**Kick-off memo: seabed survey vehicle**

Our survey ships map cable routes and harbour approaches and look for old munitions. Towed sonar ties up a ship for each line. We need a torpedo-shaped autonomous underwater vehicle that runs those lines alone. Our own workshop will build four a year, and ships' technicians will maintain them.

**Performance**
- Working depth 300 m; top speed 3.6 m/s.
- 9 hours at top speed, within a power budget of 3.3 kW. Ships charge at 100 V dc.
- It must follow an uneven seabed without pitching, because tilt smears the sonar picture.

**Payload, supplied by us**
- Two high-frequency arrays, 990 x 92 x 17 mm, looking to port and starboard.
- One low-frequency array, 990 x 92 x 36 mm, looking down.
- Each array has a sealed 20 mm stem for its lead, 470 mm ahead of its middle.
- Two processors, up to 300 x 210 x 85 mm, drawing 150 W and 220 W.

**Handling**
- The stowage bay takes 4.5 m length, 1.0 m width and 1.5 m height, antennas fitted and control surfaces straight.
- The davit has one hook and lifts 800 kg. Allow for twice that load in a seaway.
- Deck temperatures run from 0 to 40 °C.
- The crew's standard 25 mm safety magnet must make propulsion and steering dead, without relying on software.

**When things go wrong**
- After a leak or loss of power it must surface by itself, with its radio and satellite antennas clear of the water.
- A technician must be able to open any part of the dry electronics on deck without cutting or unsoldering a lead.

**Cost**
Aim for €200,000 a vehicle in parts and labour, without the sonar set and the inertial unit. Keep tooling small: we may build only a dozen. Processes and suppliers are open.

## Design

**What the sea and the hook ask**

- Pressure at 300 m: 1,025 x 9.81 x 300 = 3.02 MPa.
- Lift: 800 kg x 2 x 9.81 = 15.7 kN.
- Energy: 3.3 kW x 9 h = 29.7 kWh.
- One rudder near stall at 3.6 m/s: ½ x 1,025 x 3.6² x 0.121 m² x 1.12 = 900 N.

**1. A dry hull between two flooded ends**

A dry nose and tail would carry 3 MPa through every curved skin and fin opening. Flooded, their 5 mm skins carry only the flow.

The dry part is 530 mm across and 2,592 mm over its bulkheads, and displaces 572 l. At 450 mm across, the same volume needs 3,596 mm, and the vehicle grows to 5.0 m. The bay allows 4.5 m.

**2. Three tubes, stiffened where they join**

One 2,520 mm tube with a 15 mm wall would buckle at about 5.4 MPa, 1.8 times working pressure (2.42E(t/D)^2.5 / [0.93(L/D − 0.45√(t/D))]). Three 840 mm tubes, held round by spigot rings, do better. Even the aft one, with a 13 mm wall, reaches about 11.5 MPa. The others keep 15 mm because blind M5 threads are drilled 9.5 mm into them.

Tubes, rings and bulkheads are 6061-T6. Tube ends butt, so pressure closes the joints, and two O-rings seal each side.

The bulkheads are 56 mm thick. Taken as simply supported, the plate sees 1.24 x 3.02 x (257/56)² = 79 MPa, and about 158 MPa beside a hole, against a guaranteed yield of 240 MPa. At 45 mm it would see 244 MPa there. The further 11 mm lie outside and weigh 6 kg on each bulkhead, for which the trim stacks carry 15 discs less.

**3. Eight fins, set in an X**

Rudder tips lie 590 mm from the axis. In an upright cross they would span 1,180 mm; in an X they span 853 mm. Stern rudders alone change depth by pitching the hull. Four bow fins let it rise and sink level.

**4. One sealed drive for all eight**

Two drive sizes would save a little weight in the bow, but double the spares. One design gives 32 equal sets a year.

An 80 W gear motor lies along the hull and turns the fin shaft through 2:1 bevel gears: 16 N m x 2, taken as 30 N m after losses, 60 N m peak. A rudder needs, with greased bushes at a friction of 0.1:

- hinge moment, 900 N x 15 mm = 13.5 N m
- upper bush, 3.15 kN x 17.5 mm x 0.1 = 5.5 N m
- lower bush, 2.25 kN x 11 mm x 0.1 = 2.5 N m
- sea pressing the shaft in, 2.9 kN x 14 mm x 0.1 = 4.1 N m

That is 25.6 N m, which leaves 4.4 N m of the rated torque for the shaft seals and for the gear teeth's own push on the bushes. Whether that is enough must be measured on a drive under 3 MPa. At a dry friction of 0.25 the sum passes 40 N m, so grease is part of the design.

The shaft ends under the skin. A stainless stock plugs in from outside after the fairing is on. Its tang sees 900 N x 177 mm / 2,040 mm³ = 78 MPa.

A flooded drive could come up with 3 MPa locked inside, which is 17.5 kN on its 86 mm cap, and throw that at whoever opens it. A relief valve in the end of each motor can lets the pressure down to 0.7 bar. It is slackened before any cap, and lets out the rest.

**5. A direct-drive motor in oil**

A dry motor would face 1.5 kN of sea pressure on its 25 mm shaft, three times the propeller's thrust, and 3 MPa across its seal. An oil filling with a sprung compensator leaves only about 0.03 MPa across the seal.

The frameless motor gives 30 N m at 900 rpm, so no gearbox is needed. Two angular-contact bearings take the thrust. The five-bladed propeller runs with 2 mm tip gap in an acetal duct.

**6. Batteries low, one plug for each section**

Five 100 V, 60 Ah modules hold 30 kWh. They sit on rails below the axis, for stability. The aftmost bay stays empty to balance the drop weight.

The main power leads run to port and most signals to starboard. Every lead that runs on to the next section or to the fore bulkhead passes one modular connector inside the section's mouth. Service loops let a joint open 300 mm, so the plug can be reached. Inverter and converter sit on the aft bulkhead, which the sea cools.

**7. Arrays longer than a hull section**

The 990 mm arrays cross a joint. Their rails are screwed to the forward tube only and stand 1 mm clear of the middle one, so the hull parts with the arrays on.

**8. Up by one hook, or alone**

A swivel eye rated at 2,000 kg in every direction sits in an aluminium saddle. Twelve M5 screws hold it in blind threads: 102 kN proof load against 15.7 kN.

A magnet holds a steel weight under the tail and lets go when power fails, or on a leak into the hull. That frees an estimated 11.5 kg and lifts the tail, where the mast carries both antennas 680 mm above the axis. A deck pin holds the weight on board.

**9. Skins without costly tooling**

Glass laminate is stiffer than ABS, but takes more hand work. The nose and tail halves are formed ABS. Over the 613 mm between its screws, a tail half grows 1.6 mm more than the aluminium inside in 40 K. Wider holes at the bulkhead, with 1.75 mm of room each way, take that.

**Making**

- Hull tubes: bought machined, sawn, ends milled. Bulkheads: milled billet.
- Drive cases: milled. Caps, cans, shafts and bushes: turned.
- Fins, mast shells, dorsal fairing, hatches and straps: printed PA12, hollow where they flood. No moulds.
- Rack frames and trays: laser-cut sheet; trays bent.
- Propeller: investment cast A356, then bored. Foam: routed, 100 mm thick; the last tail blocks 85 mm, as 100 mm would run 14 mm into the flanges of the rudder drives.
- Bought: motors, gears, bearings, seals, batteries, wet connectors, navigation sensors, electronics, anodes.

**Assembly and service**

1. Build and grease the eight fin drives. Build, fill and bleed the thruster.
2. Fit out the bulkheads and load the three racks.
3. From the stern forward, screw each rack to the spigot behind it, wire it in the open, and slide its tube over.
4. Before the next joint closes a tube's mouth, fit that tube's saddle, sockets or arrays from outside and connect their leads through the mouth. Close the hull and test it under vacuum.
5. Add posts, foam, drive plates, thruster and wet plugs. The rods for foam and trim discs are glued into their threads, as a lock nut would otherwise bring its rod out with it.
6. Close the fairings; add weight, mast, stocks, fins, propeller and duct.
7. Trim in a tank, through three hatches on the underside.

**Check**

- Depth 300 m: met by the sums, to be tested. The bulkhead beside its holes has the least margin, 240 / 158 = 1.5 on guaranteed yield.
- Speed 3.6 m/s: to be tested. The propeller is laid out for about 500 N.
- 9 hours within 3.3 kW: missed on these sums, and to be tested. 30 / 3.3 = 9.1 h, with no reserve. At full rated torque the shaft takes 2.8 kW and the electronics 0.7 kW, which gives 8.5 h before motor losses, so drag must stay below that. For 500 N, motor and propeller must turn 1.8 of the remaining 2.6 kW into thrust, 69%, which is more than such pairs usually give. At a more usual 60% they carry 2,600 x 0.6 / 3.6 = 433 N. Drag must come down to that, and where the 67 N can be saved is still to be worked out. Or may the nine hours be run slower?
- 100 V charging: met, if the ship's charger follows the batteries' voltage and also brings 24 V to the socket's pilot contacts, and the key plug or deck lead is in.
- Level depth changes: to be tested.
- Sonar set: met. The rails' pockets measure 991 x 93 mm, the stems' holes lie 470 mm ahead of their middle, and the forward tray takes both processors at 300 x 210 x 85 mm.
- Length 4,010 mm over the tow eye, width 853 mm, height 1,356 mm: met, in a bay of 4,500 x 1,000 x 1,500 mm. With rudders at 35° the width is 1,062 mm, so they must be centred before stowing.
- Mass: about 700 kg, estimated from displacement, 685 l x 1.025; met once the flooded ends have drained, to be weighed. More than 100 kg of trapped water would overload the davit. The two ends hold about 105 l round their fittings, and fins, mast and dorsal fairing some 15 l: 123 kg, or 823 kg on the hook, before any has run out, which is 23 kg too much. So the hoist must pause some 20 s while the hull still lies 100 mm deep, where the sea carries some 75 kg of it, and the hook load is to be read during the first hoist too. The tail drains through the 5 mm gaps round log and drop weight, 5,200 mm² in all. Four 30 mm holes under the nose pass about 2.7 l/s, and empty its 58 l in some 20 s.
- Lift: met. The eye carries 2,000 kg, and twice the davit's load is 1,600 kg. The eye lies about 33 mm ahead of the estimated centre of gravity, so the vehicle hangs some 5° tail down.
- 0 to 40 °C: met at the fairings if they are fitted at about 20 °C, as they then move 0.8 mm either way, of their 1.75 mm; to be tested for the electronics.
- Safety magnet: to be tested. A reed switch opens the drive contactor and cuts fin power without software, but it sits about 43 mm below the magnet, behind the hull's wall.
- Surfacing with antennas clear: to be tested. The freed 11.5 kg carries about 11 l of leaked water and no more, so the fastest leak that it can outrun has to be worked out, and the weight sized to suit. With 5 l of water in the bow the beacon may go under; the antennas' height is to be worked out for that case too.
- Opening without cutting leads: to be tested. The charging socket's tail has no plug, and must come off its terminals through the section's mouth.
- €200,000: not costed; parts and hours must be priced before release. The shared fin drive, printed parts, formed ABS and bought hull tube serve it.

Weak spots still open: fin drives have no leak probe, so a flooded one shows only when it fails, and doesn't drop the weight. Each needs a probe that reports over the drive's RS-485 line. Their relief valves add eight seals against the sea, to be proved at 3 MPa. The oil compensator needs a fairing half off; we have to ask whether your technicians can work with that.

The model that follows has no remedy for the drag and no probes in the drives yet, and that holds up its release.

design.py (build123d, millimetres) builds the pieces and their assembly, and ends with product, the parts list, where each made piece names the folder of its shop programs. Its other words: bodies: what moves as one, the first standing still; joins: how the copies of a body hold; joints: a tree, each at 0 in the pose drawn; flexible: thin and springy; couples: gears, screws, belts and cables; cables: drawn only; order: each copy with the way it comes from, and how far; show: about six seconds of the product at work; yearly: how many are made in a year; spec: the ratings, loads, sizes and flows of such a product; drives: what moves each axis; balances: it walks, flies, swims or balances. Part 1 of 5:

FILE: design.py
"""X-rudder seabed survey vehicle, 4 m class.

A dry pressure hull of three sections lies between a flooded tail and a flooded nose.
X runs forward from the stern, Y to port, Z up; angles run from the top toward starboard.
"""

import functools
import math
from collections import defaultdict
from typing import NamedTuple

from build123d import *


# ---------------------------------------------------------------- shop standards

EDGE = 0.5  # lead-in chamfer
PILOT_PLAY = 0.04  # off a spigot's diameter
RUN_PLAY = 0.08  # off a journal's diameter
BUSH_PRESS = 0.1  # on an acetal bush's diameter; its bore is turned as much larger, and closes when it is pressed in
RING_PRESS = 0.012  # on a seat for a bearing's inner ring, m5
PRINT_PLAY = 0.6  # across a printed socket
VENT = 4  # every flooded hollow lets its air out at the top
CORD, GLAND, GLAND_WIDTH = 2.5, 2, 3.3  # small O-rings and their grooves, ISO 3601-2
DOWEL_D, DOWEL_L, DOWEL_IN, DOWEL_SEAT = 6, 16, 10, 5.98  # ISO 2338
PORT_D, PORT_PITCH = 16, 1.5  # penetrators and valves
CONNECTORS = {"Wet": (16, 1.5), "Data": (16, 1.5), "Coaxial": (12, 1), "Thruster": (24, 1.5), "Deck": (20, 1.5)}  # thread, pitch; no two kinds mate
FLUSH = 0.2  # a countersunk head lies this far under the skin
PITCH = {2.5: 0.45, 3: 0.5, 4: 0.7, 5: 0.8, 6: 1, 8: 1.25, 10: 1.5, 12: 1.75, 16: 2, 20: 2.5}  # ISO 261
CLEARANCE = {2.5: 2.7, 3: 3.4, 4: 4.5, 5: 5.5, 6: 6.6, 8: 9, 12: 13.5, 16: 17.5}  # ISO 273
CAP_HEAD = {4: 7, 5: 8.5, 6: 10, 8: 13, 12: 18, 16: 24}  # ISO 4762
INSERT = {4: 8, 5: 10}  # heat-set inserts, length
SUNK_HEAD = 2.24  # ISO 10642, in thread diameters
DRILL_POINT = 118


class Arc(NamedTuple):
    """A corner of a section that is reached along an arc; a positive radius turns left."""

    r: float
    z: float
    radius: float


class Groove(NamedTuple):
    """A turned groove: the radii of its root and mouth, and its two flanks."""

    root: float
    mouth: float
    z0: float
    z1: float


class Holes(NamedTuple):
    """Equal holes. Each place lies on the face, with Z pointing out of the metal."""

    places: list
    d: float
    depth: float
    blind: bool = False
    tap: float = 0
    pitch: float = 0
    thread: float = 0
    sink: float = 0
    seat: tuple = ()
    ream: bool = False
    flat: bool = False


def tapped(places, size, depth, pitch=0, through=False, relief=2):
    pitch = pitch or PITCH[size]
    drilled = depth if through else round(depth + relief * pitch, 1)
    return Holes(places, round(size - pitch + 0.01, 1), drilled, not through, size, pitch, depth)


def clear(places, size, depth):
    return Holes(places, CLEARANCE[size], depth)


def sunk(places, size, depth, under=FLUSH):
    return Holes(places, CLEARANCE[size], depth, sink=SUNK_HEAD * size + 2 * under)


def counterbored(places, size, depth, seat):
    return Holes(places, CLEARANCE[size], depth, seat=(CAP_HEAD[size] + 1, seat))


def reamed(places, d, depth, blind=True):
    return Holes(places, d, depth, blind, ream=True)


def for_inserts(places, size, depth):
    """Seats for heat-set inserts in a printed piece."""
    return Holes(places, CLEARANCE[size], depth, seat=(size + 1, INSERT[size] + FLUSH))


def seal_groove(bore, middle):
    return Groove(bore / 2 - GLAND, bore / 2, middle - GLAND_WIDTH / 2, middle + GLAND_WIDTH / 2)


def polar(r, angle):
    return r * math.cos(math.radians(angle)), r * math.sin(math.radians(angle))


def facing(point, way):
    """A place whose Z points that way."""
    return Location(Plane(point, x_dir=(1, 0, 0), z_dir=way) if abs(way[0]) < 1e-9 else Plane(point, z_dir=way))


def on_face(points, z, way=1):
    return [facing((x, y, z), (0, 0, way)) for x, y in points]


def on_circle(r, angles, z, way=1):
    return on_face([polar(r, a) for a in angles], z, way)


def on_rim(r, angles, z):
    return [facing((*polar(r, a), z), (*polar(1, a), 0)) for a in angles]


def corners(dx, dy, x=0, y=0):
    return [(x + i * dx, y + j * dy) for i in (-1, 1) for j in (-1, 1)]


def sunk_by(places, depth):
    return [place * Pos(0, 0, -depth) for place in places]


# ---------------------------------------------------------------- hull lines

AXIS_Z = 426.4  # the lower rudders' tips lie at z = 0
HULL_R, HULL_WALL = 265, 15
HULL_WALLS = (13, HULL_WALL, HULL_WALL)  # bought turned and bored to +-0.3, which is +-2.7 kg in all; the aft wall holds no threads
HULL_BORE = HULL_R - HULL_WALL
SECTION = 840  # three equal sections
HULL_X = [850 + k * SECTION for k in range(4)]
FLANGE, FAIRING_SEAT = 36, 25  # each bulkhead reaches this far under its fairing, and carries it on the nearer part
AFT_FACE, FORE_FACE = HULL_X[0] - FLANGE, HULL_X[-1] + FLANGE
TAIL_START = HULL_X[0] - FAIRING_SEAT  # the tail narrows from here
SKIN = 5
SEAM = 0.4  # a fairing's trimmed edge stands back this far
SLIP_GAP = 2  # between a fairing and the hull: room for the ABS to grow by 45 K
TAIL_ARC, TAIL_END = 1330, 205
SEAT_R = HULL_R - SKIN  # the fairings lie on the bulkheads' flanges
NOSE_SHOULDER, NOSE_LENGTH = 270, 315
NOSE_TIP = HULL_X[-1] + NOSE_SHOULDER + NOSE_LENGTH
CROSS, QUARTERS = (45, 135, 225, 315), (0, 90, 180, 270)


def tail_r(x, under=0.0):
    """The radius of the tail cone at x, or of a surface that lies under it."""
    return HULL_R - TAIL_ARC + math.sqrt((TAIL_ARC - under) ** 2 - max(TAIL_START - x, 0) ** 2)


def nose_z(r, under=0.0):
    """How far ahead of the hull the nose, or a surface that lies under it, has narrowed to r."""
    return NOSE_SHOULDER + (NOSE_LENGTH - under) * math.sqrt(1 - (r / (HULL_R - under)) ** 2)


# ---------------------------------------------------------------- pressure hull, rated for 300 m

SCREW_LAND_R, SCREW_LAND = 254.5, 32  # the wider land keeps the O-rings off the screw holes
SEAL_LAND_R, SPIGOT = 252.5, 68
SEAL_LEAD = 3.5  # lands, spigots and grooves are too large for the lathe, and are milled
SPIGOT_PLAY = 0.08  # H8/f7, a side
HULL_CORD, HULL_GLAND, HULL_GLAND_WIDTH = 5.33, 4.4, 7  # AS568-388, stretched 3% on the root of its groove
HULL_SEALS = (44.5, 57.5)
RING_BORE, SKIRT_BORE, RING_CORE = 227, 235, 28
BULKHEAD_INSIDE = 20
JOINT_ANGLES, JOINT_SCREW_Z = [k * a for k in (1, -1) for a in (20, 50, 80, 120, 140, 160)], 17  # none lies under a rail
FAIRING_ANGLES, FAIRING_SCREW_Z, FAIRING_THREAD = [22.5 + 45 * k for k in range(8)], 17, 9
HULL_ANODE, HULL_ANODE_ANGLE = (32, 16), 210  # at both ends of each tube, on bare metal; its screw bonds the tube to the spigot under it
RACK_DOWEL_R, RACK_DOWEL_ANGLES = 241, (90, 270)
BLIND = 8.2  # M5 threads in the hull's wall; their holes are flat-bottomed, and leave 5.5 of it


def tube_section(index):
    end = [
        (HULL_R, 0, EDGE), (SCREW_LAND_R, 0, 1), (SCREW_LAND_R, SCREW_LAND), (SEAL_LAND_R, SCREW_LAND + SEAL_LEAD),
        (SEAL_LAND_R, SPIGOT + 1), (HULL_R - HULL_WALLS[index], SPIGOT + 1),
    ]
    return end + [(r, SECTION - z, *rest) for r, z, *rest in reversed(end)]


SPIGOT_SIDE = [
    (SCREW_LAND_R - SPIGOT_PLAY, SCREW_LAND - EDGE, EDGE), (SEAL_LAND_R - SPIGOT_PLAY, SCREW_LAND - EDGE),
    (SEAL_LAND_R - SPIGOT_PLAY, SPIGOT, 1.5), (SKIRT_BORE, SPIGOT, EDGE), (SKIRT_BORE, RING_CORE), (RING_BORE, RING_CORE),
]
SPIGOT_GROOVES = [
    Groove(SEAL_LAND_R - HULL_GLAND, SEAL_LAND_R, z - HULL_GLAND_WIDTH / 2, z + HULL_GLAND_WIDTH / 2) for z in HULL_SEALS
]
RING_SECTION = SPIGOT_SIDE + [(r, -z, *rest) for r, z, *rest in reversed(SPIGOT_SIDE)]
RING_GROOVES = SPIGOT_GROOVES + [Groove(g.root, g.mouth, -g.z1, -g.z0) for g in SPIGOT_GROOVES]


def spigot_holes(way, anode=HULL_ANODE_ANGLE):
    return [
        tapped(on_rim(SCREW_LAND_R - SPIGOT_PLAY, [*JOINT_ANGLES, anode], way * JOINT_SCREW_Z), 8, 17),
        reamed(on_circle(RACK_DOWEL_R, RACK_DOWEL_ANGLES, way * SPIGOT, way), DOWEL_SEAT, DOWEL_IN),
    ]


RACK_THREADS = tapped(on_circle(RACK_DOWEL_R, CROSS, SPIGOT), 6, 16)  # each rack is screwed to the spigot behind it
RING_HOLES = [*spigot_holes(1), *spigot_holes(-1), RACK_THREADS]

# What the bulkheads carry, as (radius, angle)
POST_R, POST_D, POST_THREAD, POST_STUD = 135, 45, 16, 25
FOAM_BOLT_R, ANODE_R, TRIM_R, ROD_IN = 200, 140, 210, 20
AFT_FOAM, FORE_FOAM, BOW_FOAM = (0, 90, 270), QUARTERS, (0, 90, 270)
LOWER_LANES, LANE_HATCH_SCREWS = (135, 225), (-7, 7)  # a hatch over each gives on to a trim stack and an anode
AFT_PORTS = {
    **{f"rudder {k + 1}": (80 if a in LOWER_LANES else 212, a) for k, a in enumerate(CROSS)},
    "thruster": (0, 0), "radio": (55, 45), "log": (55, 180), "position": (55, 315), "release": (65, 90),
}
RELIEF_PORT = (155, 45)
FORE_PORTS = {**{f"bow fin {k + 1}": (65, -a) for k, a in enumerate(CROSS)}, "obstacle": (65, 180)}
DEPTH_PORT = (155, 225)
PORT_KINDS = {"thruster": "Thruster", "radio": "Coaxial", "position": "Coaxial", "log": "Data", "obstacle": "Data"}  # the others: "Wet"
LOG_BRACKET_SCREWS = [(-203, -80), (-203, 80)]
INERTIAL_SIZE, INERTIAL_AT, INERTIAL_FOOT = (120, 120, 46), -155, 8
INERTIAL_SCREWS = corners(50, 50, INERTIAL_AT)
# Inverter and converter lie on the aft bulkhead with heat paste, and the sea behind it cools them.
WALL_UNITS = {"Converter": Pos(140, 0, BULKHEAD_INSIDE), "Inverter": Pos(0, -150, BULKHEAD_INSIDE) * Rot(0, 0, 90)}
WALL_UNIT_SIZE, WALL_UNIT_SCREWS, WALL_UNIT_FOOT = (110, 170, 40), corners(46, 76), 8
BULKHEAD_SECTION = [
    (0, -FLANGE), (SEAT_R, -FLANGE, FLANGE - FAIRING_SEAT), (SEAT_R, 0), (SCREW_LAND_R - SPIGOT_PLAY, 0),
    *SPIGOT_SIDE, (RING_BORE, BULKHEAD_INSIDE), (0, BULKHEAD_INSIDE),
]


def outer_face(ports):
    return on_face([polar(*p) for p in ports], -FLANGE, -1)


def ports_by_kind(ports):
    kinds = {kind: [port for name, port in ports.items() if PORT_KINDS.get(name, "Wet") == kind] for kind in CONNECTORS}
    return {kind: outer_face(found) for kind, found in kinds.items() if found}


def bulkhead_holes(ports, fitting, foam, anode):
    through = FLANGE + BULKHEAD_INSIDE
    return [
        *spigot_holes(1, anode),
        tapped(on_rim(SEAT_R, FAIRING_ANGLES, -FAIRING_SCREW_Z), 5, FAIRING_THREAD),
        *[tapped(places, CONNECTORS[kind][0], through, CONNECTORS[kind][1], through=True) for kind, places in ports_by_kind(ports).items()],
        tapped(outer_face([fitting]), PORT_D, through, PORT_PITCH, through=True),
        tapped(on_circle(POST_R, QUARTERS, -FLANGE, -1), POST_THREAD, POST_STUD + 3),
        tapped(on_circle(FOAM_BOLT_R, foam, -FLANGE, -1), 8, ROD_IN + 2),
    ]


AFT_BULKHEAD_HOLES = [
    *bulkhead_holes(AFT_PORTS, RELIEF_PORT, AFT_FOAM, HULL_ANODE_ANGLE),
    tapped(outer_face((r, a) for r in (ANODE_R, TRIM_R) for a in LOWER_LANES), 8, ROD_IN + 2),
    tapped(on_rim(SEAT_R, [lane + a for lane in LOWER_LANES for a in LANE_HATCH_SCREWS], -FAIRING_SCREW_Z), 5, FAIRING_THREAD),
    RACK_THREADS,
    tapped(on_face(LOG_BRACKET_SCREWS, -FLANGE, -1), 8, 17),
    tapped(on_face(INERTIAL_SCREWS, BULKHEAD_INSIDE) + [unit * p for unit in WALL_UNITS.values() for p in on_face(WALL_UNIT_SCREWS, 0)], 6, 14),
]
FORE_BULKHEAD_HOLES = bulkhead_holes(FORE_PORTS, DEPTH_PORT, FORE_FOAM, -HULL_ANODE_ANGLE)

# ---------------------------------------------------------------- sonar arrays and their rails

ARRAY_X, ARRAY_L, ARRAY_W, ARRAY_CORNER = 2720, 990, 92, 12
FLANK_ANGLES, FLANK_ARRAY_H = (100, 260), 17  # the port array mirrors the starboard one
KEEL_ANGLE, KEEL_ARRAY_H = 180, 36  # low-frequency array
RAIL_L, RAIL_W, RAIL_CORNER, RAIL_FLOOR, RAIL_TOP, RAIL_BEVEL = 1040, 114, 30, 8, 22, 6
ARRAY_PLAY, RAIL_SINK = 0.5, 0.9
RAIL_SCREW_X = (-100, 40, 180, 310, 430)  # all in the forward section, so that the hull parts with the arrays on
RAIL_RELIEF, RAIL_RELIEF_X, RAIL_RUN_OUT = 1, -180, 10  # the rail stands clear of the middle section
ARRAY_SCREWS, ARRAY_FOOT = [(x, y) for x in (-420, -140, 140, 420) for y in (-36, 36)], 9
STEM_D, STEM_X, STEM_SEAL = 20, 470, -8  # a sealed stem passes the hull's wall, a hand's length from the section's mouth
STEM_SOCKET, STEM_PLUG = (12, 1, 8), (15, 18)  # its socket's thread, pitch and depth, IEC 61076-2-101; the plug's body
RAIL_HOLES = [
    sunk(on_face([(x, 0) for x in RAIL_SCREW_X], RAIL_FLOOR), 5, RAIL_FLOOR + 1, RAIL_SINK),
    tapped(on_face(ARRAY_SCREWS, RAIL_FLOOR), 5, RAIL_FLOOR + 4, through=True),
    Holes(on_face([(STEM_X, 0)], RAIL_FLOOR), STEM_D + 1, RAIL_FLOOR + 1),
]

# ---------------------------------------------------------------- dorsal fairing

DORSAL_BASE = (245, 1830, 2735, 112)  # height, aft end, forward end, width
DORSAL_TOP = (360, 1878, 2655, 90)
DORSAL_ROUND, DORSAL_WALL, DORSAL_GAP = 10, 4, 0.6
WELL_X, WELL_RIM, WELL_W = (2000, 2310), 342, 82
DORSAL_SCREW_X, DORSAL_FOOT, DORSAL_POST_D = ((1905, 1965), (2608, 2636)), 8.1, 20
HATCH_SPAN = (WELL_X[1], 2445)  # this length of the fairing lifts off whole, and leaves the plugs free on both sides
HATCH_X, HATCH_TABS, HATCH_SCREW_X, HATCH_BOSS = sum(HATCH_SPAN) / 2, (164, 16), (-74.5, 74.5), (13, 14)
VACUUM_X, CHARGE_X, DECK_X, SPOT_FACE_D, SPOT_FACE = 2332, 2371, 2413, 36, 1  # all lie under the hatch
SAFETY_X, SAFETY_D = 2475, 26  # takes the deck crew's 25 mm safety magnet, over the reed switch
PLAIN_WASHER = (5.3, 10, 1)  # ISO 7089, M5
SADDLE_L, SADDLE_W, SADDLE_TOP, SADDLE_CORNER = 290, 76, 34, 8
SADDLE_X = sum(WELL_X) / 2
BEACON_X, EYE_X, MODEM_X = 2050 - SADDLE_X, 2110 - SADDLE_X, 2235 - SADDLE_X
BEACON_D, BEACON_H, MODEM_D, MODEM_H, MODEM_THREAD = 28, 125, 60, 62, 24
SADDLE_SCREWS, SADDLE_FOOT = [(EYE_X + x, y) for x in range(-75, 76, 30) for y in (-27, 27)], 7.7  # A4-80: 102 kN, against a snatch of 16
WELL_SCREWS = [(-132, 0), (132, 0)]
SADDLE_HOLES = [
    counterbored(on_face(SADDLE_SCREWS, SADDLE_TOP), 5, SADDLE_TOP + 3, SADDLE_TOP - SADDLE_FOOT),
    tapped(on_face([(EYE_X, 0)], SADDLE_TOP), 20, SADDLE_TOP + 1, through=True),  # swivel eye
    tapped(on_face([(MODEM_X, 0)], SADDLE_TOP), MODEM_THREAD, SADDLE_TOP + 1, PORT_PITCH, through=True),
    tapped(on_face([(BEACON_X, 0)], SADDLE_TOP), 12, 19),
    tapped(on_face(WELL_SCREWS, SADDLE_TOP), 5, 14),
]


def on_tube(index, angles, stations):
    """Places on one section's outside, at those of the vehicle's stations that lie on it."""
    return [p for x in stations if 0 < x - HULL_X[index] < SECTION for p in on_rim(HULL_R, angles, x - HULL_X[index])]


def at_joints(index, angles):
    return on_tube(index, angles, (HULL_X[index] + JOINT_SCREW_Z, HULL_X[index + 1] - JOINT_SCREW_Z))


def spot_faces(index):
    return Holes(at_joints(index, [HULL_ANODE_ANGLE]) + on_tube(index, [0], (VACUUM_X, CHARGE_X, DECK_X)), SPOT_FACE_D, SPOT_FACE)


def wall_threads(index):
    """The blind threads of one section: for rails, dorsal fairing and saddle."""
    rails = on_tube(index, (*FLANK_ANGLES, KEEL_ANGLE), [ARRAY_X + x for x in RAIL_SCREW_X])
    saddle = [
        facing((math.sqrt(HULL_R**2 - y**2), y, middle.position.Z + x), (1, 0, 0))
        for middle in on_tube(index, [0], [SADDLE_X])
        for x, y in SADDLE_SCREWS
    ]
    patterns = rails + on_tube(index, [0], sum(DORSAL_SCREW_X, ())), saddle
    return [tapped(places, 5, BLIND, relief=1.6)._replace(flat=True) for places in patterns if places]


def hull_holes(index):
    """The holes through one section's wall."""
    stems = on_tube(index, (*FLANK_ANGLES, KEEL_ANGLE), [ARRAY_X + STEM_X]) + on_tube(index, [0], [SADDLE_X + MODEM_X])
    ports, deck = (sunk_by(on_tube(index, [0], stations), SPOT_FACE) for stations in ([CHARGE_X, VACUUM_X], [DECK_X]))
    holes = [
        sunk(at_joints(index, JOINT_ANGLES), 8, HULL_WALL),
        clear(sunk_by(at_joints(index, [HULL_ANODE_ANGLE]), SPOT_FACE), 8, HULL_WALL),
        Holes(stems, STEM_D, HULL_WALL + 1, sink=STEM_D + 2.5, ream=True),
        tapped(ports, PORT_D, HULL_WALL, PORT_PITCH, through=True),
        tapped(deck, CONNECTORS["Deck"][0], HULL_WALL, PORT_PITCH, through=True),
    ]
    return [h for h in holes if h.places]


# ---------------------------------------------------------------- fin drive
# Z is the fin's axis, X the motor's; they meet at the origin. One drive serves rudders and bow fins.

RUDDER_X, RUDDER_DRIVE_R, RUDDER_RANGE = 460, 130, 35
BOW_X, BOW_DRIVE_R, BOW_RANGE = 3590, 165, 25
STOP_ANGLE = 37.5
MODULE, PINION_TEETH, WHEEL_TEETH, FACE_WIDTH, BACKLASH = 2, 20, 40, 14, 0.12
CASE, CASE_CORNER, CASE_TOP, CASE_FLOOR, CASE_BOTTOM = 108, 5, 40, -44, -64
CASE_SIDE = CASE / 2
CAVITY_D, MOTOR_BORE, ENCODER_BORE, ENCODER_ROOF = 86, 60, 56, -56
LOWER_JOURNAL, LOWER_SEAT, LOWER_FLANGE = 22, 28, 34
UPPER_JOURNAL, UPPER_SEAT, UPPER_FLANGE, BUSH_FLANGE = 35, 41, 46, 2
WHEEL_BACK, WHEEL_FRONT, WHEEL_HUB = CASE_FLOOR + BUSH_FLANGE, -18, 36
SHAFT_BOTTOM, SHANK_D, COLLAR_D, COLLAR_Z, SHAFT_TOP, END_PLAY = -57, 28, 46, (20, 30), 68, 0.3
SOCKET_D, SOCKET_FLOOR, STOCK_TAPER = 28, 31, (SHAFT_TOP + 1, 76)
TANG, TANG_FOOT, TANG_RUN_OUT, TANG_TOP = 20, 78, 5, 170
DRIVE_DOWELS = on_circle(9, (90, 270), SOCKET_FLOOR)  # they turn the stock at its foot, where it isn't bent
TANG_SCREW_X, TANG_SCREW_Z = 10, 140
WHEEL_KEY, KEY_DEPTH = (6, 6, 20), {4: 2.5, 6: 3.5, 10: 5}  # DIN 6885 A: width, height, length
WHEEL_KEY_Z = (WHEEL_BACK + WHEEL_FRONT) / 2
STOP_PIN_Z, STOP_PIN_L, STOP_PIN_IN = 25, 24, 12
MAGNET_D, MAGNET_H = 6, 2.5  # magnetised across its diameter
SKIRT_Z, SKIRT_D, CAP_TOP, UPPER_BUSH_TOP, NECK_D, NECK_TOP = 23, 50, 47, 49, 54, 61
CAP_SEAT = COLLAR_Z[1] + BUSH_FLANGE
SHAFT_SEALS, SHAFT_GLAND, SHAFT_GAP = (52.4, 57.4), 2.1, 0.15
CAP_SEAL, CAP_SCREW_R = 35, 48.5
FLANGE_D, FLANGE_SPIGOT, FLANGE_RECESS, MOTOR_FACE, CAN_SCREW_R = 90, 10, 50, 62, 39.5
MOTOR_D, MOTOR_L, MOTOR_PILOT, MOTOR_SCREW_R, MOTOR_SHAFT = 42, 140, 25, 17.5, 12
PINION_FRONT, PINION_BACK, PINION_HUB, PINION_KEY = 29.5, 59.5, 26, (4, 4, 22)
PINION_JOURNAL, PINION_PLAY, PINION_SHOULDER, PINION_BUSH_FLANGE = 20, 0.06, 52, 27
BRONZE_PRESS, BRONZE_CLOSING = 0.045, 0.03  # H7/s6; the bore is turned larger by what it closes when pressed in
CAN_D, CAN_FLANGE, CAN_FLOOR, CAN_END = 68, 68, 226, 236
DRIVE_VALVE = (10, 1, 22.5, 30)  # thread, pitch; radius and angle on the can's end. It keeps no sea pressure locked in
MOTOR_SOCKET, SPARE_LEAD_R, SPARE_LEAD_END = ((4, 14), 9, 10), 27.5, 100  # the motor is plugged in before its can goes on; the spare lead lies beside it
LEAD_R, LEAD_HOLE, FLOOR_LEAD_X, FLOOR_HOLE = 23, 3.5, 22, 6.5
GUIDE_X, GUIDE_W, GUIDE_TOP, GUIDE_PEG, GUIDE_PLAY = 19.3, 18, -29, 6, 0.3  # shuts the encoder's lead in, under the wheel
GUIDE_RUN, GUIDE_RISE, GUIDE_WAY = -37.5, 40.8, 3
ENCODER_CAP_D, ENCODER_CAP_BOTTOM, ENCODER_ROOM, ENCODER_SEAT = 80, -72, 47, -61
ENCODER_SCREW_R, ENCODER_SCREW_ANGLES = 34, (60, 180, 300)
ENCODER_BOARD_D, ENCODER_BOARD_SCREWS, BOARD_T = 44, [(0, -18), (0, 18)], 1.6
MOUNT_Y, MOUNT_Z, MOUNT_DOWEL_Z = 42, (-26, 12), -7
MOTOR_AXIS = Location(Plane((0, 0, 0), x_dir=(0, 0, -1), z_dir=(1, 0, 0)))

MOUNT_SCREWS = [facing((-CASE_SIDE, y, z), (-1, 0, 0)) for y in (-MOUNT_Y, MOUNT_Y) for z in MOUNT_Z]
MOUNT_DOWELS = [facing((-CASE_SIDE, y, MOUNT_DOWEL_Z), (-1, 0, 0)) for y in (-MOUNT_Y, MOUNT_Y)]
CASE_HOLES = [
    tapped(on_circle(CAP_SCREW_R, CROSS, CASE_TOP), 5, 11),
    tapped(on_circle(ENCODER_SCREW_R, ENCODER_SCREW_ANGLES, CASE_BOTTOM, -1), 4, 10),
    tapped([MOTOR_AXIS * p for p in on_circle(CAN_SCREW_R, CROSS, CASE_SIDE)], 5, 12.5),
    tapped(MOUNT_SCREWS, 8, 17),
    reamed(MOUNT_DOWELS, DOWEL_SEAT, DOWEL_IN),
    Holes(on_face([(FLOOR_LEAD_X, 0)], ENCODER_ROOF, -1), FLOOR_HOLE, CASE_FLOOR - ENCODER_ROOF),
]
LOWER_BUSH = [
    ((LOWER_JOURNAL + BUSH_PRESS) / 2, ENCODER_ROOF, EDGE), ((LOWER_SEAT + BUSH_PRESS) / 2, ENCODER_ROOF, EDGE),
    ((LOWER_SEAT + BUSH_PRESS) / 2, CASE_FLOOR), (LOWER_FLANGE / 2, CASE_FLOOR), (LOWER_FLANGE / 2, WHEEL_BACK),
    ((LOWER_JOURNAL + BUSH_PRESS) / 2, WHEEL_BACK, EDGE),
]
UPPER_BUSH = [
    ((UPPER_JOURNAL + BUSH_PRESS) / 2, COLLAR_Z[1], EDGE), (UPPER_FLANGE / 2, COLLAR_Z[1]), (UPPER_FLANGE / 2, CAP_SEAT),
    ((UPPER_SEAT + BUSH_PRESS) / 2, CAP_SEAT), ((UPPER_SEAT + BUSH_PRESS) / 2, UPPER_BUSH_TOP - EDGE, EDGE),
    ((UPPER_JOURNAL + BUSH_PRESS) / 2, UPPER_BUSH_TOP - EDGE, EDGE),
]
PINION_BUSH_FRONT, PINION_BUSH_R = PINION_SHOULDER + EDGE, (MOTOR_PILOT + BRONZE_PRESS) / 2
PINION_BUSH_BORE = PINION_JOURNAL + BRONZE_CLOSING
PINION_BUSH = [  # keeps the tooth load off the reducer's bearings
    (PINION_BUSH_BORE / 2, PINION_BUSH_FRONT, 0.3), (PINION_BUSH_FLANGE / 2, PINION_BUSH_FRONT), (PINION_BUSH_FLANGE / 2, CASE_SIDE),
    (PINION_BUSH_R, CASE_SIDE), (PINION_BUSH_R, PINION_BACK, EDGE), (PINION_BUSH_BORE / 2, PINION_BACK, 0.3),
]
FIN_SHAFT = [
    (0, SHAFT_BOTTOM), ((LOWER_JOURNAL - RUN_PLAY) / 2, SHAFT_BOTTOM, 2.5), ((LOWER_JOURNAL - RUN_PLAY) / 2, WHEEL_BACK),
    ((LOWER_JOURNAL - PILOT_PLAY / 2) / 2, WHEEL_BACK + 1), ((LOWER_JOURNAL - PILOT_PLAY / 2) / 2, WHEEL_FRONT),
    (SHANK_D / 2, WHEEL_FRONT, EDGE), (SHANK_D / 2, COLLAR_Z[0]), (COLLAR_D / 2, COLLAR_Z[0], EDGE),
    (COLLAR_D / 2, COLLAR_Z[1] - END_PLAY, EDGE), ((UPPER_JOURNAL - RUN_PLAY) / 2, COLLAR_Z[1] - END_PLAY),
    ((UPPER_JOURNAL - RUN_PLAY) / 2, SHAFT_TOP, 1), (SOCKET_D / 2, SHAFT_TOP, EDGE), (SOCKET_D / 2, SOCKET_FLOOR), (0, SOCKET_FLOOR),
]
FIN_SHAFT_HOLES = [
    tapped(on_face([(0, 0)], SOCKET_FLOOR), 8, 14),
    reamed(on_rim(COLLAR_D / 2, [180], STOP_PIN_Z), DOWEL_SEAT, STOP_PIN_IN),
    Holes(on_face([(0, 0)], SHAFT_BOTTOM, -1), MAGNET_D + 0.1, MAGNET_H),
    reamed(DRIVE_DOWELS, DOWEL_SEAT, DOWEL_IN),
]
BEARING_CAP = [
    (SKIRT_D / 2, SKIRT_Z, EDGE), ((CAVITY_D - PILOT_PLAY) / 2, SKIRT_Z, 1), ((CAVITY_D - PILOT_PLAY) / 2, CASE_TOP),
    (CASE_SIDE, CASE_TOP, EDGE), (CASE_SIDE, CAP_TOP, EDGE), (NECK_D / 2, CAP_TOP), (NECK_D / 2, NECK_TOP, 2),
    (UPPER_JOURNAL / 2 + SHAFT_GAP, NECK_TOP, EDGE), (UPPER_JOURNAL / 2 + SHAFT_GAP, UPPER_BUSH_TOP),
    (UPPER_SEAT / 2, UPPER_BUSH_TOP), (UPPER_SEAT / 2, CAP_SEAT, EDGE), (SKIRT_D / 2, CAP_SEAT),
]
BEARING_CAP_GROOVES = [
    seal_groove(CAVITY_D, CAP_SEAL),
    *(Groove(UPPER_JOURNAL / 2 + SHAFT_GLAND, UPPER_JOURNAL / 2, z - GLAND_WIDTH / 2, z + GLAND_WIDTH / 2) for z in SHAFT_SEALS),
]
BEARING_CAP_HOLES = [clear(on_circle(CAP_SCREW_R, CROSS, CAP_TOP), 5, CAP_TOP - CASE_TOP)]
STOP_NOTCH_TOP = COLLAR_Z[1]
STOP_APEX = DOWEL_D / 2 / math.sin(math.radians(STOP_ANGLE))
STOP_NOTCH = [(STOP_APEX, 0), *((STOP_APEX - x, y) for x, y in (polar(CAVITY_D, a) for a in (STOP_ANGLE, -STOP_ANGLE)))]
MOTOR_SPIGOT_R = (MOTOR_BORE - PILOT_PLAY) / 2
MOTOR_FLANGE = [
    (FLANGE_RECESS / 2, CASE_SIDE - FLANGE_SPIGOT, EDGE), (MOTOR_SPIGOT_R, CASE_SIDE - FLANGE_SPIGOT, 1), (MOTOR_SPIGOT_R, CASE_SIDE),
    (FLANGE_D / 2, CASE_SIDE, EDGE), (FLANGE_D / 2, MOTOR_FACE, EDGE), (MOTOR_SPIGOT_R, MOTOR_FACE),
    (MOTOR_SPIGOT_R, MOTOR_FACE + FLANGE_SPIGOT, 1), (FLANGE_RECESS / 2, MOTOR_FACE + FLANGE_SPIGOT, EDGE),
    (FLANGE_RECESS / 2, MOTOR_FACE), (MOTOR_PILOT / 2, MOTOR_FACE, EDGE), (MOTOR_PILOT / 2, CASE_SIDE, 0.3), (FLANGE_RECESS / 2, CASE_SIDE),
]
MOTOR_FLANGE_SEALS = (CASE_SIDE - FLANGE_SPIGOT / 2, MOTOR_FACE + FLANGE_SPIGOT / 2)
MOTOR_FLANGE_GROOVES = [seal_groove(MOTOR_BORE, z) for z in MOTOR_FLANGE_SEALS]
MOTOR_FLANGE_HOLES = [
    clear(on_circle(CAN_SCREW_R, CROSS, MOTOR_FACE), 5, MOTOR_FACE - CASE_SIDE),
    clear(on_circle(MOTOR_SCREW_R, CROSS, MOTOR_FACE), 4, MOTOR_FACE - CASE_SIDE),
    Holes(on_face([(LEAD_R, 0), (-LEAD_R, 0)], MOTOR_FACE), LEAD_HOLE, MOTOR_FACE - CASE_SIDE),  # the second stays open, toward the relief valve
]
MOTOR_CAN = [
    (MOTOR_BORE / 2, MOTOR_FACE, 1), (FLANGE_D / 2, MOTOR_FACE, EDGE), (FLANGE_D / 2, CAN_FLANGE, EDGE), (CAN_D / 2, CAN_FLANGE),
    (CAN_D / 2, CAN_END, 2), (0, CAN_END), (0, CAN_FLOOR), (MOTOR_BORE / 2, CAN_FLOOR),
]
MOTOR_CAN_HOLES = [
    clear(on_circle(CAN_SCREW_R, CROSS, MOTOR_FACE, -1), 5, CAN_FLANGE - MOTOR_FACE),
    tapped(on_face([(0, 0)], CAN_END), PORT_D, CAN_END - CAN_FLOOR, PORT_PITCH, through=True),
    tapped(on_circle(DRIVE_VALVE[2], [DRIVE_VALVE[3]], CAN_END), DRIVE_VALVE[0], CAN_END - CAN_FLOOR, DRIVE_VALVE[1], through=True),
]
ENCODER_CAP = [
    (0, ENCODER_CAP_BOTTOM), (ENCODER_CAP_D / 2, ENCODER_CAP_BOTTOM, EDGE), (ENCODER_CAP_D / 2, CASE_BOTTOM, EDGE),
    ((ENCODER_BORE - PILOT_PLAY) / 2, CASE_BOTTOM), ((ENCODER_BORE - PILOT_PLAY) / 2, ENCODER_ROOF - EDGE, EDGE),
    (ENCODER_ROOM / 2, ENCODER_ROOF - EDGE, EDGE), (ENCODER_ROOM / 2, ENCODER_SEAT), (15, ENCODER_SEAT),
    (15, ENCODER_SEAT - 1), (0, ENCODER_SEAT - 1),
]
ENCODER_SEAL = -60.5
ENCODER_CAP_GROOVES = [seal_groove(ENCODER_BORE, ENCODER_SEAL)]
ENCODER_CAP_HOLES = [
    sunk(on_circle(ENCODER_SCREW_R, ENCODER_SCREW_ANGLES, ENCODER_CAP_BOTTOM, -1), 4, CASE_BOTTOM - ENCODER_CAP_BOTTOM),
    tapped(on_face(ENCODER_BOARD_SCREWS, ENCODER_SEAT), 2.5, 5.5),
]
FIN_STOCK = [
    (CLEARANCE[8] / 2, SOCKET_FLOOR), ((SOCKET_D - PILOT_PLAY) / 2, SOCKET_FLOOR, EDGE), ((SOCKET_D - PILOT_PLAY) / 2, STOCK_TAPER[0]),
    (UPPER_JOURNAL / 2, STOCK_TAPER[1]), (UPPER_JOURNAL / 2, TANG_TOP, 1), (CLEARANCE[8] / 2, TANG_TOP),
]
TANG_HALF = (TANG - RUN_PLAY) / 2
FIN_STOCK_HOLES = [
    tapped([facing((x, TANG_HALF, TANG_SCREW_Z), (0, 1, 0)) for x in (-TANG_SCREW_X, TANG_SCREW_X)], 5, TANG, through=True),
    reamed([place * Rot(180, 0, 0) for place in DRIVE_DOWELS], DOWEL_D + 0.03, DOWEL_L - DOWEL_IN + 1),
]

# ---------------------------------------------------------------- fins and mast
# Rows: distance from the hull's axis, trailing edge, leading edge, thickness.

RUDDER_ROWS = [(120, 260, 594, 40), (590, 180, 474, 26)]
BOW_FIN_ROWS = [(250, 3420, 3682, 33), (515, 3458, 3658, 22)]
MAST_JOINT, MAST_TOP = 440, 680  # two sections to suit the printer
MAST_FOOT_ROWS = [(130, 266, 640, 70), (235, 265, 630, 70), (290, 265, 596, 68), (350, 264, 580, 67), (MAST_JOINT, 263, 571, 65)]
MAST_HEAD_ROWS = [MAST_FOOT_ROWS[-1], (MAST_TOP, 262, 552, 60)]
TRAILING_EDGE, FIN_SKIN, FIN_GAP, MAST_GAP = 2, 3.5, 5, 0.6
FIN_BLOCK, FIN_WEB, FIN_WEBS, FLOOD_HOLE = 56, 3, (0.2, 0.5, 0.68), 8  # the fins flood between their webs
RUDDER_NEST = Rot(45, 0, 0) * Rot(0, 10, 0)  # the rudder lies diagonally in the printer
SPAR, SPAR_Z, SPAR_BOLTS, SPAR_DOWELS = 30, (160, 600), (186, 224), (168, 241)  # inside the mast; the dowels take its side load
KNEE_TOP, TOE_X, TOE_Z, KNEE_FILLET = 248, (62, 95), (184, 202), 10  # the spar's knee stands on a step round the top post
MAST_SLEEVE, MAST_SLEEVE_Z, MAST_SCREWS, MAST_DECK = 37, 255, (350, 540), 16
ROD_X, ROD_D, ROD_H, ROD_FOOT, ROD_SCREWS = 338, 26, 250, (56, 29, 5), (-20, 20)
RADOME_X, RADOME_SIZE, RADOME_SCREWS = 453, (150, 44, 18), (-50, 50)
ANTENNA_SOCKET, ANTENNA_PLUG = (10, 1, 14), (14, 4, 34)  # thread, pitch, length; diameter and ends, under each antenna
LEAD_WAY, MAST_VENT_X = 18, 372  # each lead's plug is drawn up through the deck and mated there

# ---------------------------------------------------------------- tail frame and nose frame

PLATE = 15
TAIL_PLATE_X, BOW_PLATE_X = RUDDER_X - CASE_SIDE - PLATE, BOW_X - CASE_SIDE - PLATE
TAIL_PLATE_R, BOW_PLATE_R, THRUSTER_PILOT, MAST_TAB = 178, 205, 130, 250
SPAR_X = TAIL_PLATE_X + PLATE + SPAR / 2
TAIL_POST, BOW_POST = AFT_FACE - TAIL_PLATE_X - PLATE, BOW_PLATE_X - FORE_FACE
THRUSTER_SCREW_R, CABLE_HOLE = 90, 25
POST_PILOT, POST_PILOT_PLAY, POST_FLATS = (24, 5), 0.15, (41, 24)  # the posts are tightened by a spanner, to 120 N m
FOAM_T, FOAM_INSIDE, FOAM_CORNER, FOAM_SEAT = 100, 100, 10, (26, 20)  # closed-cell subsea foam, 250 kg/m3
TRIM_D, TRIM_T, AFT_TRIM, FORE_TRIM = 70, 20, (1, 1), (4, 3)  # discs in each stack, 0.52 kg each in water; their number is set in a tank
RODS = {"Tail trim rod": 175, "Nose trim rod": 215, "Foam rod": 300}  # M8; the trim rods have room for 7 and 9 discs
TOW_ROD = NOSE_TIP + 1 - BOW_PLATE_X - PLATE
TOW_D, TOW_NECK, TOW_FLAT, TOW_FLAT_Z, TOW_SCREW_R = 80, 36, 40, (112, 380), 28
TOW_START, TIP_SCREW_R = BOW_PLATE_X + PLATE - HULL_X[-1], 31
NOSE_TRIM_Z, OBSTACLE_Z, TOW_SCREW_PITCH = (152, 228), 344, 50  # along the tow rod
BOW_ANODES = [(-172, -42), (-172, 42)]  # on the bow plate, a hand's length from the nose's hatch
STEP_D, STEP_T, STEP_PLAY, STEP_X = 62, 30, 0.1, 80  # the mast's step lies this far ahead of the spar
# The drop weight hangs under the lowest tail post, so that the vehicle comes up with its antennas high.
CLAMP_W, CLAMP_H, CLAMP_T, CLAMP_SLIT = 76, (-27, 44), 40, 2
CLAMP_SCREW_Y, CLAMP_SCREW_Z, PINCH_SCREW = (-30, 30), 27, (33, 12)
RELEASE_D, RELEASE_H, RELEASE_TOP = 80, 45, CLAMP_H[0] - POST_R
WEIGHT_X, WEIGHT_D, WEIGHT_TOP, WEIGHT_POCKET, WEIGHT_FLOOR = 560, 190, -161, 96, RELEASE_TOP - RELEASE_H
WEIGHT_BOTTOM, WEIGHT_SLOPE = 2 - tail_r(WEIGHT_X), math.degrees(math.asin((TAIL_START - WEIGHT_X) / TAIL_ARC))
WEIGHT_FACET_Y, WEIGHT_FACET = 35, 15  # three flats follow the tail's skin
# On deck and on the crane a pin screwed into the magnet holds the weight, whatever the current does; it is unscrewed for the dive.
PIN_THREAD, PIN_D, PIN_SEAT_Z, PIN_HEAD, PIN_L, PIN_TOMMY = (12, 18), 14, -228, 25, 52, (8, 42)
NOSE_VENT_Z = 45
NOSE_DRAIN = (30, (172, 188), (60, 110))  # diameter, angles and stations of the holes that empty the nose on the hook
OBSTACLE_SIZE, SONAR_BLOCK = (100, 76, 60), (68, 40, 30)  # the sonar hangs under the tow rod, its face in a window of the nose
OBSTACLE_TOP, SONAR_WINDOW, SONAR_WINDOW_CORNER = -TOW_FLAT / 2 - SONAR_BLOCK[2], (68, 86), 5
SONAR_Z = OBSTACLE_TOP - OBSTACLE_SIZE[2] / 2
LOG_X, LOG_D, LOG_H, LOG_TOP, LOG_SCREW_R = 740, 130, 90, -168, 50
BRACKET_T, BRACKET_BEND, BRACKET_W, BRACKET_DROP, BRACKET_REACH = 5, 5, 190, 57, 139
FLOOD_SLOT = (590, 92, 50, 8)  # x, z, length, width
STOCK_HOLE, WINDOW_GAP = 42, 5
MAST_NOTCH_X, MAST_NOTCH_W, NOTCH_CORNER = (TAIL_PLATE_X - 12, SPAR_X + 80), 38, 6
CONE_SCREW_X, CONE_SCREW_ANGLES = 220, CROSS
# Each fairing screw is tightened on a flanged bush, not on the ABS. Close holes locate a half at its small end;
# at the bulkhead it slides 1.75 each way under the flanges
SKIN_BUSH_D, SKIN_BUSH_FLANGE, CLOSE_HOLE, SLIP_HOLE = 10, (22, 2), 10.5, 13.5
TAIL_HATCH, NOSE_HATCH = ((630, HULL_X[0] + 20), 110), ((3616, 3820), 110)  # span and width, on the underside
SKIN_HATCH_CORNER, TONGUE, TONGUE_PLAY, HATCH_SWING = 15, (12, 60, 4), 0.2, 15  # a tongue under the skin holds one end, screws the other
STRAP_L, STRAP_W, STRAP_T, STRAP_SCREW_Y = 26, 70, 11, (-20, 20)  # straps tie the halves together across their seams
CROWN_STRAP_X, KEEL_STRAP_X, NOSE_STRAP_X, NOSE_HATCH_SCREW_X = 698, 436, 3596, 3628


class Foam(NamedTuple):
    """A sector that leaves a lane for a fin drive on each side; its hole takes a post, or the head of a post's screw."""

    r: float
    lane: float
    hole: float
    screws: list
    thickness: float = FOAM_T


WALL_BLOCK = Foam(240, 40, POST_D + 1, [(FOAM_BOLT_R, 0)])
TAIL_BLOCK = WALL_BLOCK._replace(r=222, thickness=85)  # it ends clear of the rudder drives' flanges
BOW_BLOCK = Foam(244, 58, CAP_HEAD[POST_THREAD] + 2, [(180, -35), (180, 35)])


def drive_plate_holes(drive_r):
    def spread(heights):
        return [Rot(0, 0, a) * p for a in CROSS for p in on_face([(drive_r + z, y) for z in heights for y in (-MOUNT_Y, MOUNT_Y)], PLATE)]

    return [
        clear(spread(MOUNT_Z), 8, PLATE),
        reamed(spread([MOUNT_DOWEL_Z]), DOWEL_D + 0.03, PLATE, blind=False),
    ]


def post_seats(z, way):
    return Holes(on_circle(POST_R, QUARTERS, z, way), CLEARANCE[POST_THREAD], PLATE, seat=POST_PILOT)


TAIL_PLATE_HOLES = [
    *drive_plate_holes(RUDDER_DRIVE_R),
    clear(on_circle(THRUSTER_SCREW_R, QUARTERS, PLATE) + on_face([(z, 0) for z in SPAR_BOLTS], PLATE), 8, PLATE),
    reamed(on_face([(z, 0) for z in SPAR_DOWELS], PLATE), DOWEL_D + 0.03, PLATE, blind=False),
    post_seats(PLATE, 1),
]
BOW_PLATE_HOLES = [
    *drive_plate_holes(BOW_DRIVE_R),
    clear(on_circle(TOW_SCREW_R, CROSS, PLATE), 12, PLATE),
    reamed(on_circle(TOW_SCREW_R, (0, 180), PLATE), DOWEL_D + 0.03, PLATE, blind=False),
    tapped(on_face(BOW_ANODES, PLATE) + [Rot(0, 0, a) * p for a in BOW_FOAM for p in on_face(BOW_BLOCK.screws, PLATE)], 8, PLATE, through=True),
    post_seats(0, -1),
    Holes(on_face([polar(*p) for p in FORE_PORTS.values()], PLATE), CABLE_HOLE, PLATE),
]


def post_section(length):
    """It stands on the bulkhead at z = 0; its pilot locates the plate."""
    pilot, top = (POST_PILOT[0] - POST_PILOT_PLAY) / 2, length + POST_PILOT[1] - EDGE
    return [(0, 0), (POST_D / 2, 0, EDGE), (POST_D / 2, length, EDGE), (pilot, length), (pilot, top, EDGE), (0, top)]


def end_threads(section):
    return tapped(on_face([(0, 0)], 0, -1) + on_face([(0, 0)], section[-1][1]), POST_THREAD, 33)


def post_flats(length):
    """They lie halfway, where a post is bent least."""
    return (length - POST_FLATS[1]) / 2, (length + POST_FLATS[1]) / 2


TIP_SLOPE = math.atan(NOSE_LENGTH**2 * TIP_SCREW_R / HULL_R**2 / (nose_z(TIP_SCREW_R) - NOSE_SHOULDER))
TIP_SCREWS = [facing((*polar(TIP_SCREW_R, a), nose_z(TIP_SCREW_R)), (*polar(math.sin(TIP_SLOPE), a), math.cos(TIP_SLOPE))) for a in CROSS]
TOW_ROD_SECTION = [  # the nose's halves are screwed to its shoulder
    (0, 0), (TOW_D / 2, 0, EDGE), (TOW_D / 2, nose_z(TOW_D / 2, SKIN) - TOW_START),
    Arc(TOW_NECK / 2, nose_z(TOW_NECK / 2, SKIN) - TOW_START, SEAT_R**2 / (NOSE_LENGTH - SKIN)), (TOW_NECK / 2, TOW_ROD, EDGE), (0, TOW_ROD),
]
TOW_ROD_HOLES = [
    tapped(on_face([(0, 0)], TOW_ROD), 16, 30),
    clear([facing((TOW_FLAT / 2, 0, OBSTACLE_Z + k * TOW_SCREW_PITCH / 2), (1, 0, 0)) for k in (-1, 1)], 6, TOW_FLAT),
    reamed(on_circle(TOW_SCREW_R, (0, 180), 0, -1), DOWEL_SEAT, DOWEL_IN),
    tapped(on_circle(TOW_SCREW_R, CROSS, 0, -1), 12, 28),
    tapped([Pos(0, 0, -TOW_START) * place for place in sunk_by(TIP_SCREWS, SKIN)], 5, FAIRING_THREAD),
    tapped([facing((-TOW_FLAT / 2, 0, z), (-1, 0, 0)) for z in NOSE_TRIM_Z], 8, ROD_IN + 2),
]
SONAR_SCREWS = [(k * TOW_SCREW_PITCH / 2, 0) for k in (-1, 1)]

SONAR_BLOCK_HOLES = [clear(on_face(SONAR_SCREWS, SONAR_BLOCK[2] / 2), 6, SONAR_BLOCK[2])]
WEIGHT_SOLE = Pos(0, 0, WEIGHT_BOTTOM) * Rot(0, WEIGHT_SLOPE, 0)
WEIGHT_FACETS = [WEIGHT_SOLE * Pos(0, side * WEIGHT_FACET_Y, 0) * Rot(side * WEIGHT_FACET, 0, 0) for side in (-1, 1)]
PIN_SHANK, PIN_SEAT_D = WEIGHT_FLOOR - PIN_SEAT_Z + 0.2, PIN_HEAD + 7
DROP_WEIGHT = [
    (PIN_SEAT_D / 2, -HULL_R), (WEIGHT_D / 2, -HULL_R), (WEIGHT_D / 2, WEIGHT_TOP), (WEIGHT_POCKET / 2, WEIGHT_TOP, 2), (WEIGHT_POCKET / 2, WEIGHT_FLOOR),
    (PIN_D / 2 + EDGE, WEIGHT_FLOOR), (PIN_D / 2 + EDGE, PIN_SEAT_Z), (PIN_SEAT_D / 2, PIN_SEAT_Z),
]
DECK_PIN = [
    (0, -PIN_THREAD[1]), (PIN_THREAD[0] / 2, -PIN_THREAD[1], 1.5), (PIN_THREAD[0] / 2, 0), (PIN_D / 2, 0), (PIN_D / 2, PIN_SHANK),
    (PIN_HEAD / 2, PIN_SHANK, EDGE), (PIN_HEAD / 2, PIN_L, 1), (0, PIN_L),
]
DECK_PIN_RELIEF = Groove(PIN_THREAD[0] / 2 - 1.3, PIN_THREAD[0] / 2, -4, 0)
DECK_PIN_HOLES = [Holes(on_rim(PIN_HEAD / 2, [90], PIN_TOMMY[1]), PIN_TOMMY[0], PIN_HEAD)]
PINCH_PLACE = [facing((PINCH_SCREW[0], CLAMP_W / 2, PINCH_SCREW[1]), (0, 1, 0))]
CLAMP_HOLES = [
    clear([facing((CLAMP_H[1], y, CLAMP_SCREW_Z), (1, 0, 0)) for y in CLAMP_SCREW_Y], 6, CLAMP_H[1] - CLAMP_H[0]),
    clear(PINCH_PLACE, 8, (CLAMP_W - CLAMP_SLIT) / 2),
    tapped(sunk_by(PINCH_PLACE, (CLAMP_W + CLAMP_SLIT) / 2), 8, 24),
]
SKIN_BUSH = [
    (CLEARANCE[5] / 2, -SKIN), (SKIN_BUSH_D / 2, -SKIN, 0.3), (SKIN_BUSH_D / 2, 0), (SKIN_BUSH_FLANGE[0] / 2, 0),
    (SKIN_BUSH_FLANGE[0] / 2, SKIN_BUSH_FLANGE[1], 1.5), (CLEARANCE[5] / 2, SKIN_BUSH_FLANGE[1], (SUNK_HEAD * 5 - CLEARANCE[5]) / 2 + FLUSH),
]
TRIM_WEIGHT = [(CLEARANCE[8] / 2, 0), (TRIM_D / 2, 0, 1), (TRIM_D / 2, TRIM_T, 1), (CLEARANCE[8] / 2, TRIM_T)]
SPAR_HOLES = [
    tapped([facing((-SPAR / 2, 0, z), (-1, 0, 0)) for z in SPAR_BOLTS], 8, 18),
    tapped([facing((0, k * SPAR / 2, z), (0, k, 0)) for z in MAST_SCREWS for k in (-1, 1)], 5, SPAR / 2, through=True),
    reamed([facing((-SPAR / 2, 0, z), (-1, 0, 0)) for z in SPAR_DOWELS], DOWEL_SEAT, DOWEL_IN),
    clear(on_face([(STEP_X, 0)], TOE_Z[1]), 8, TOE_Z[1] - TOE_Z[0]),
]
STEP_TOP = TOE_Z[0] - POST_R
STEP_HOLES = [tapped([facing((STEP_TOP, 0, STEP_T / 2), (1, 0, 0))], 8, 19)]

# ---------------------------------------------------------------- duct and propeller

DUCT_X, DUCT_BORE, DUCT_NOSE, DUCT_ARC, DUCT_SLOPE = (8, 124), 163, 12, 90, math.radians(10)
DUCT_WIDEST, DUCT_R = DUCT_X[1] - DUCT_NOSE, DUCT_BORE + 2 * DUCT_NOSE
DUCT_CONE_END = DUCT_WIDEST - DUCT_ARC * math.sin(DUCT_SLOPE)


def duct_r(x):
    on_arc = max(x, DUCT_CONE_END)
    return DUCT_R - DUCT_ARC + math.sqrt(DUCT_ARC**2 - (DUCT_WIDEST - on_arc) ** 2) - (on_arc - x) * math.tan(DUCT_SLOPE)


DUCT_SECTION = [
    (DUCT_BORE, DUCT_X[0]), (duct_r(DUCT_X[0]), DUCT_X[0]), (duct_r(DUCT_CONE_END), DUCT_CONE_END), Arc(DUCT_R, DUCT_WIDEST, DUCT_ARC),
    Arc(DUCT_BORE + DUCT_NOSE, DUCT_X[1], DUCT_NOSE), Arc(DUCT_BORE, DUCT_WIDEST, DUCT_NOSE),
]
VANE_X, VANE_T, VANE_HUB_R, VANE_HOLLOW = (8, 32), 12, 32, (34, 14)
CARRIER_X, CARRIER_HUB_R, CARRIER_ARM, CARRIER_FILLET, CARRIER_SCREW_R = (84, 106), 50, 10, 8, 36
ARM_R = DUCT_BORE - 0.05
VANE_MIDDLE, CARRIER_MIDDLE = sum(VANE_X) / 2, sum(CARRIER_X) / 2
DUCT_SINK = 1.6
DUCT_HOLES = [sunk(on_rim(duct_r(x), CROSS, x), 5, duct_r(x) - DUCT_BORE + 1, DUCT_SINK) for x in (VANE_MIDDLE, CARRIER_MIDDLE)]
VANE_HOLES = [for_inserts(on_rim(ARM_R, CROSS, VANE_MIDDLE), 5, 18)]
CARRIER_HOLES = [
    sunk(on_circle(CARRIER_SCREW_R, QUARTERS, CARRIER_X[0], -1), 6, CARRIER_X[1] - CARRIER_X[0]),
    tapped(on_rim(ARM_R, CROSS, CARRIER_MIDDLE), 5, 16),
]
HUB_X, HUB_R, HUB_BORE, PROPELLER_KEY = (36, 82), 40, 20, (6, 6, 32)
BLADES, BLADE_PITCH, BLADE_EDGE, TIP_GAP = 5, 315, 2, 2  # flat-faced; about 500 N at 3.6 m/s and 900 rpm
BLADE_ROWS = [(26, 9, 13), (55, 21, 11), (90, 35, 9), (125, 47, 6.5), (165, 53, 4.5)]  # radius, half width, thickness along the shaft
BLADE_START, BLADE_ROOT = 36, 1.5
HUB_MIDDLE = sum(HUB_X) / 2
HUB_ANODE, HUB_ANODE_SEAT, HUB_ANODE_SCREW_R = (36, 70, 10), HUB_X[0] + 8, 26.5  # guards propeller and shaft
HUB_RECESS = Groove(HUB_ANODE[0] / 2 - EDGE, HUB_ANODE[1] / 2 + EDGE, HUB_X[0] - 1, HUB_ANODE_SEAT)
HUB_HOLES = [tapped(on_circle(HUB_ANODE_SCREW_R, (90, 270), HUB_ANODE_SEAT, -1), 4, 12)]
WASHER_Z, WASHER_D, LOCK_WASHER = HUB_X[0] - 5, 30, (8.7, 13.5, 2)
PROPELLER_WASHER = [
    (CLEARANCE[8] / 2, WASHER_Z), (WASHER_D / 2, WASHER_Z, 1), (WASHER_D / 2, HUB_X[0], EDGE), (CLEARANCE[8] / 2, HUB_X[0]),
]

# ---------------------------------------------------------------- thruster
# Z of these pieces is the vehicle's X.

WET_BEARING, WET_BEARING_Z, WET_FLOAT = (25, 47, 12), 90, 1  # 6005; its outer ring floats, and takes no thrust
THRUST_BEARING, THRUST_Z = (30, 62, 16), (182, 198)  # 7206 B, back to back
FRONT_BEARING, FRONT_BEARING_Z = (25, 52, 15), 366  # 6205
THRUST_END = THRUST_Z[1] + THRUST_BEARING[2]
SEAL_Z, SEAL_D, SEAL_ROOM, SHAFT_WAY = (128, 136, 168), 40, 52, 34  # EN 12756, 25 mm
LOCK_NUT, SHAFT_THREAD_Z = (30, 45, 7), SEAL_Z[2] + 4  # KM 6, M30 x 1.5
LOCK_NUT_Z, SEAL_COLLAR_D, SEAL_COLLAR_BORE = THRUST_Z[0] - LOCK_NUT[2], 39, WET_BEARING[0] + 0.1
SEAL_COLLAR = [  # backs the seal's head and spring against the lock nut, and so sets its working length
    (SEAL_COLLAR_BORE / 2, SEAL_Z[2], 0.3), (SEAL_COLLAR_D / 2, SEAL_Z[2], EDGE), (SEAL_COLLAR_D / 2, LOCK_NUT_Z, EDGE),
    (LOCK_NUT[0] / 2 + EDGE, LOCK_NUT_Z, 0.3), (LOCK_NUT[0] / 2 + EDGE, SHAFT_THREAD_Z - EDGE), (SEAL_COLLAR_BORE / 2, SHAFT_THREAD_Z - EDGE, 0.3),
]
TUBE_Z, TUBE_D, STATOR_D, TUBE_SPIGOT, WINDING_ROOM = (235, 371), 174, 160, 12, 150
STACK_Z, STATOR_BORE, WINDING, END_TURNS = (TUBE_Z[0] + TUBE_SPIGOT, 337), 100, (104, 146), 18
ROTOR_D, ROTOR_BORE, ROTOR_SEAT, ROTOR_KEY, ROTOR_FLANGE = 98, 76, 32, (10, 8, 50), (86, 6)
ROTOR_HUB_Z = STACK_Z[0] - ROTOR_FLANGE[1]
ROTOR_KEY_Z, SHAFT_COLLAR = (ROTOR_HUB_Z + STACK_Z[1]) / 2, 38
ROTOR_CLIP = (30.3, 1.5)  # DIN 471, 32: groove, thickness
RETAINER_Z, RETAINER_D, RETAINER_SCREW_R = (THRUST_END + 2, THRUST_END + 8), 94, 40
HOUSING_FACE = RETAINER_Z[0] - 0.3  # the retainer's screws clamp the thrust pair before its flange lands
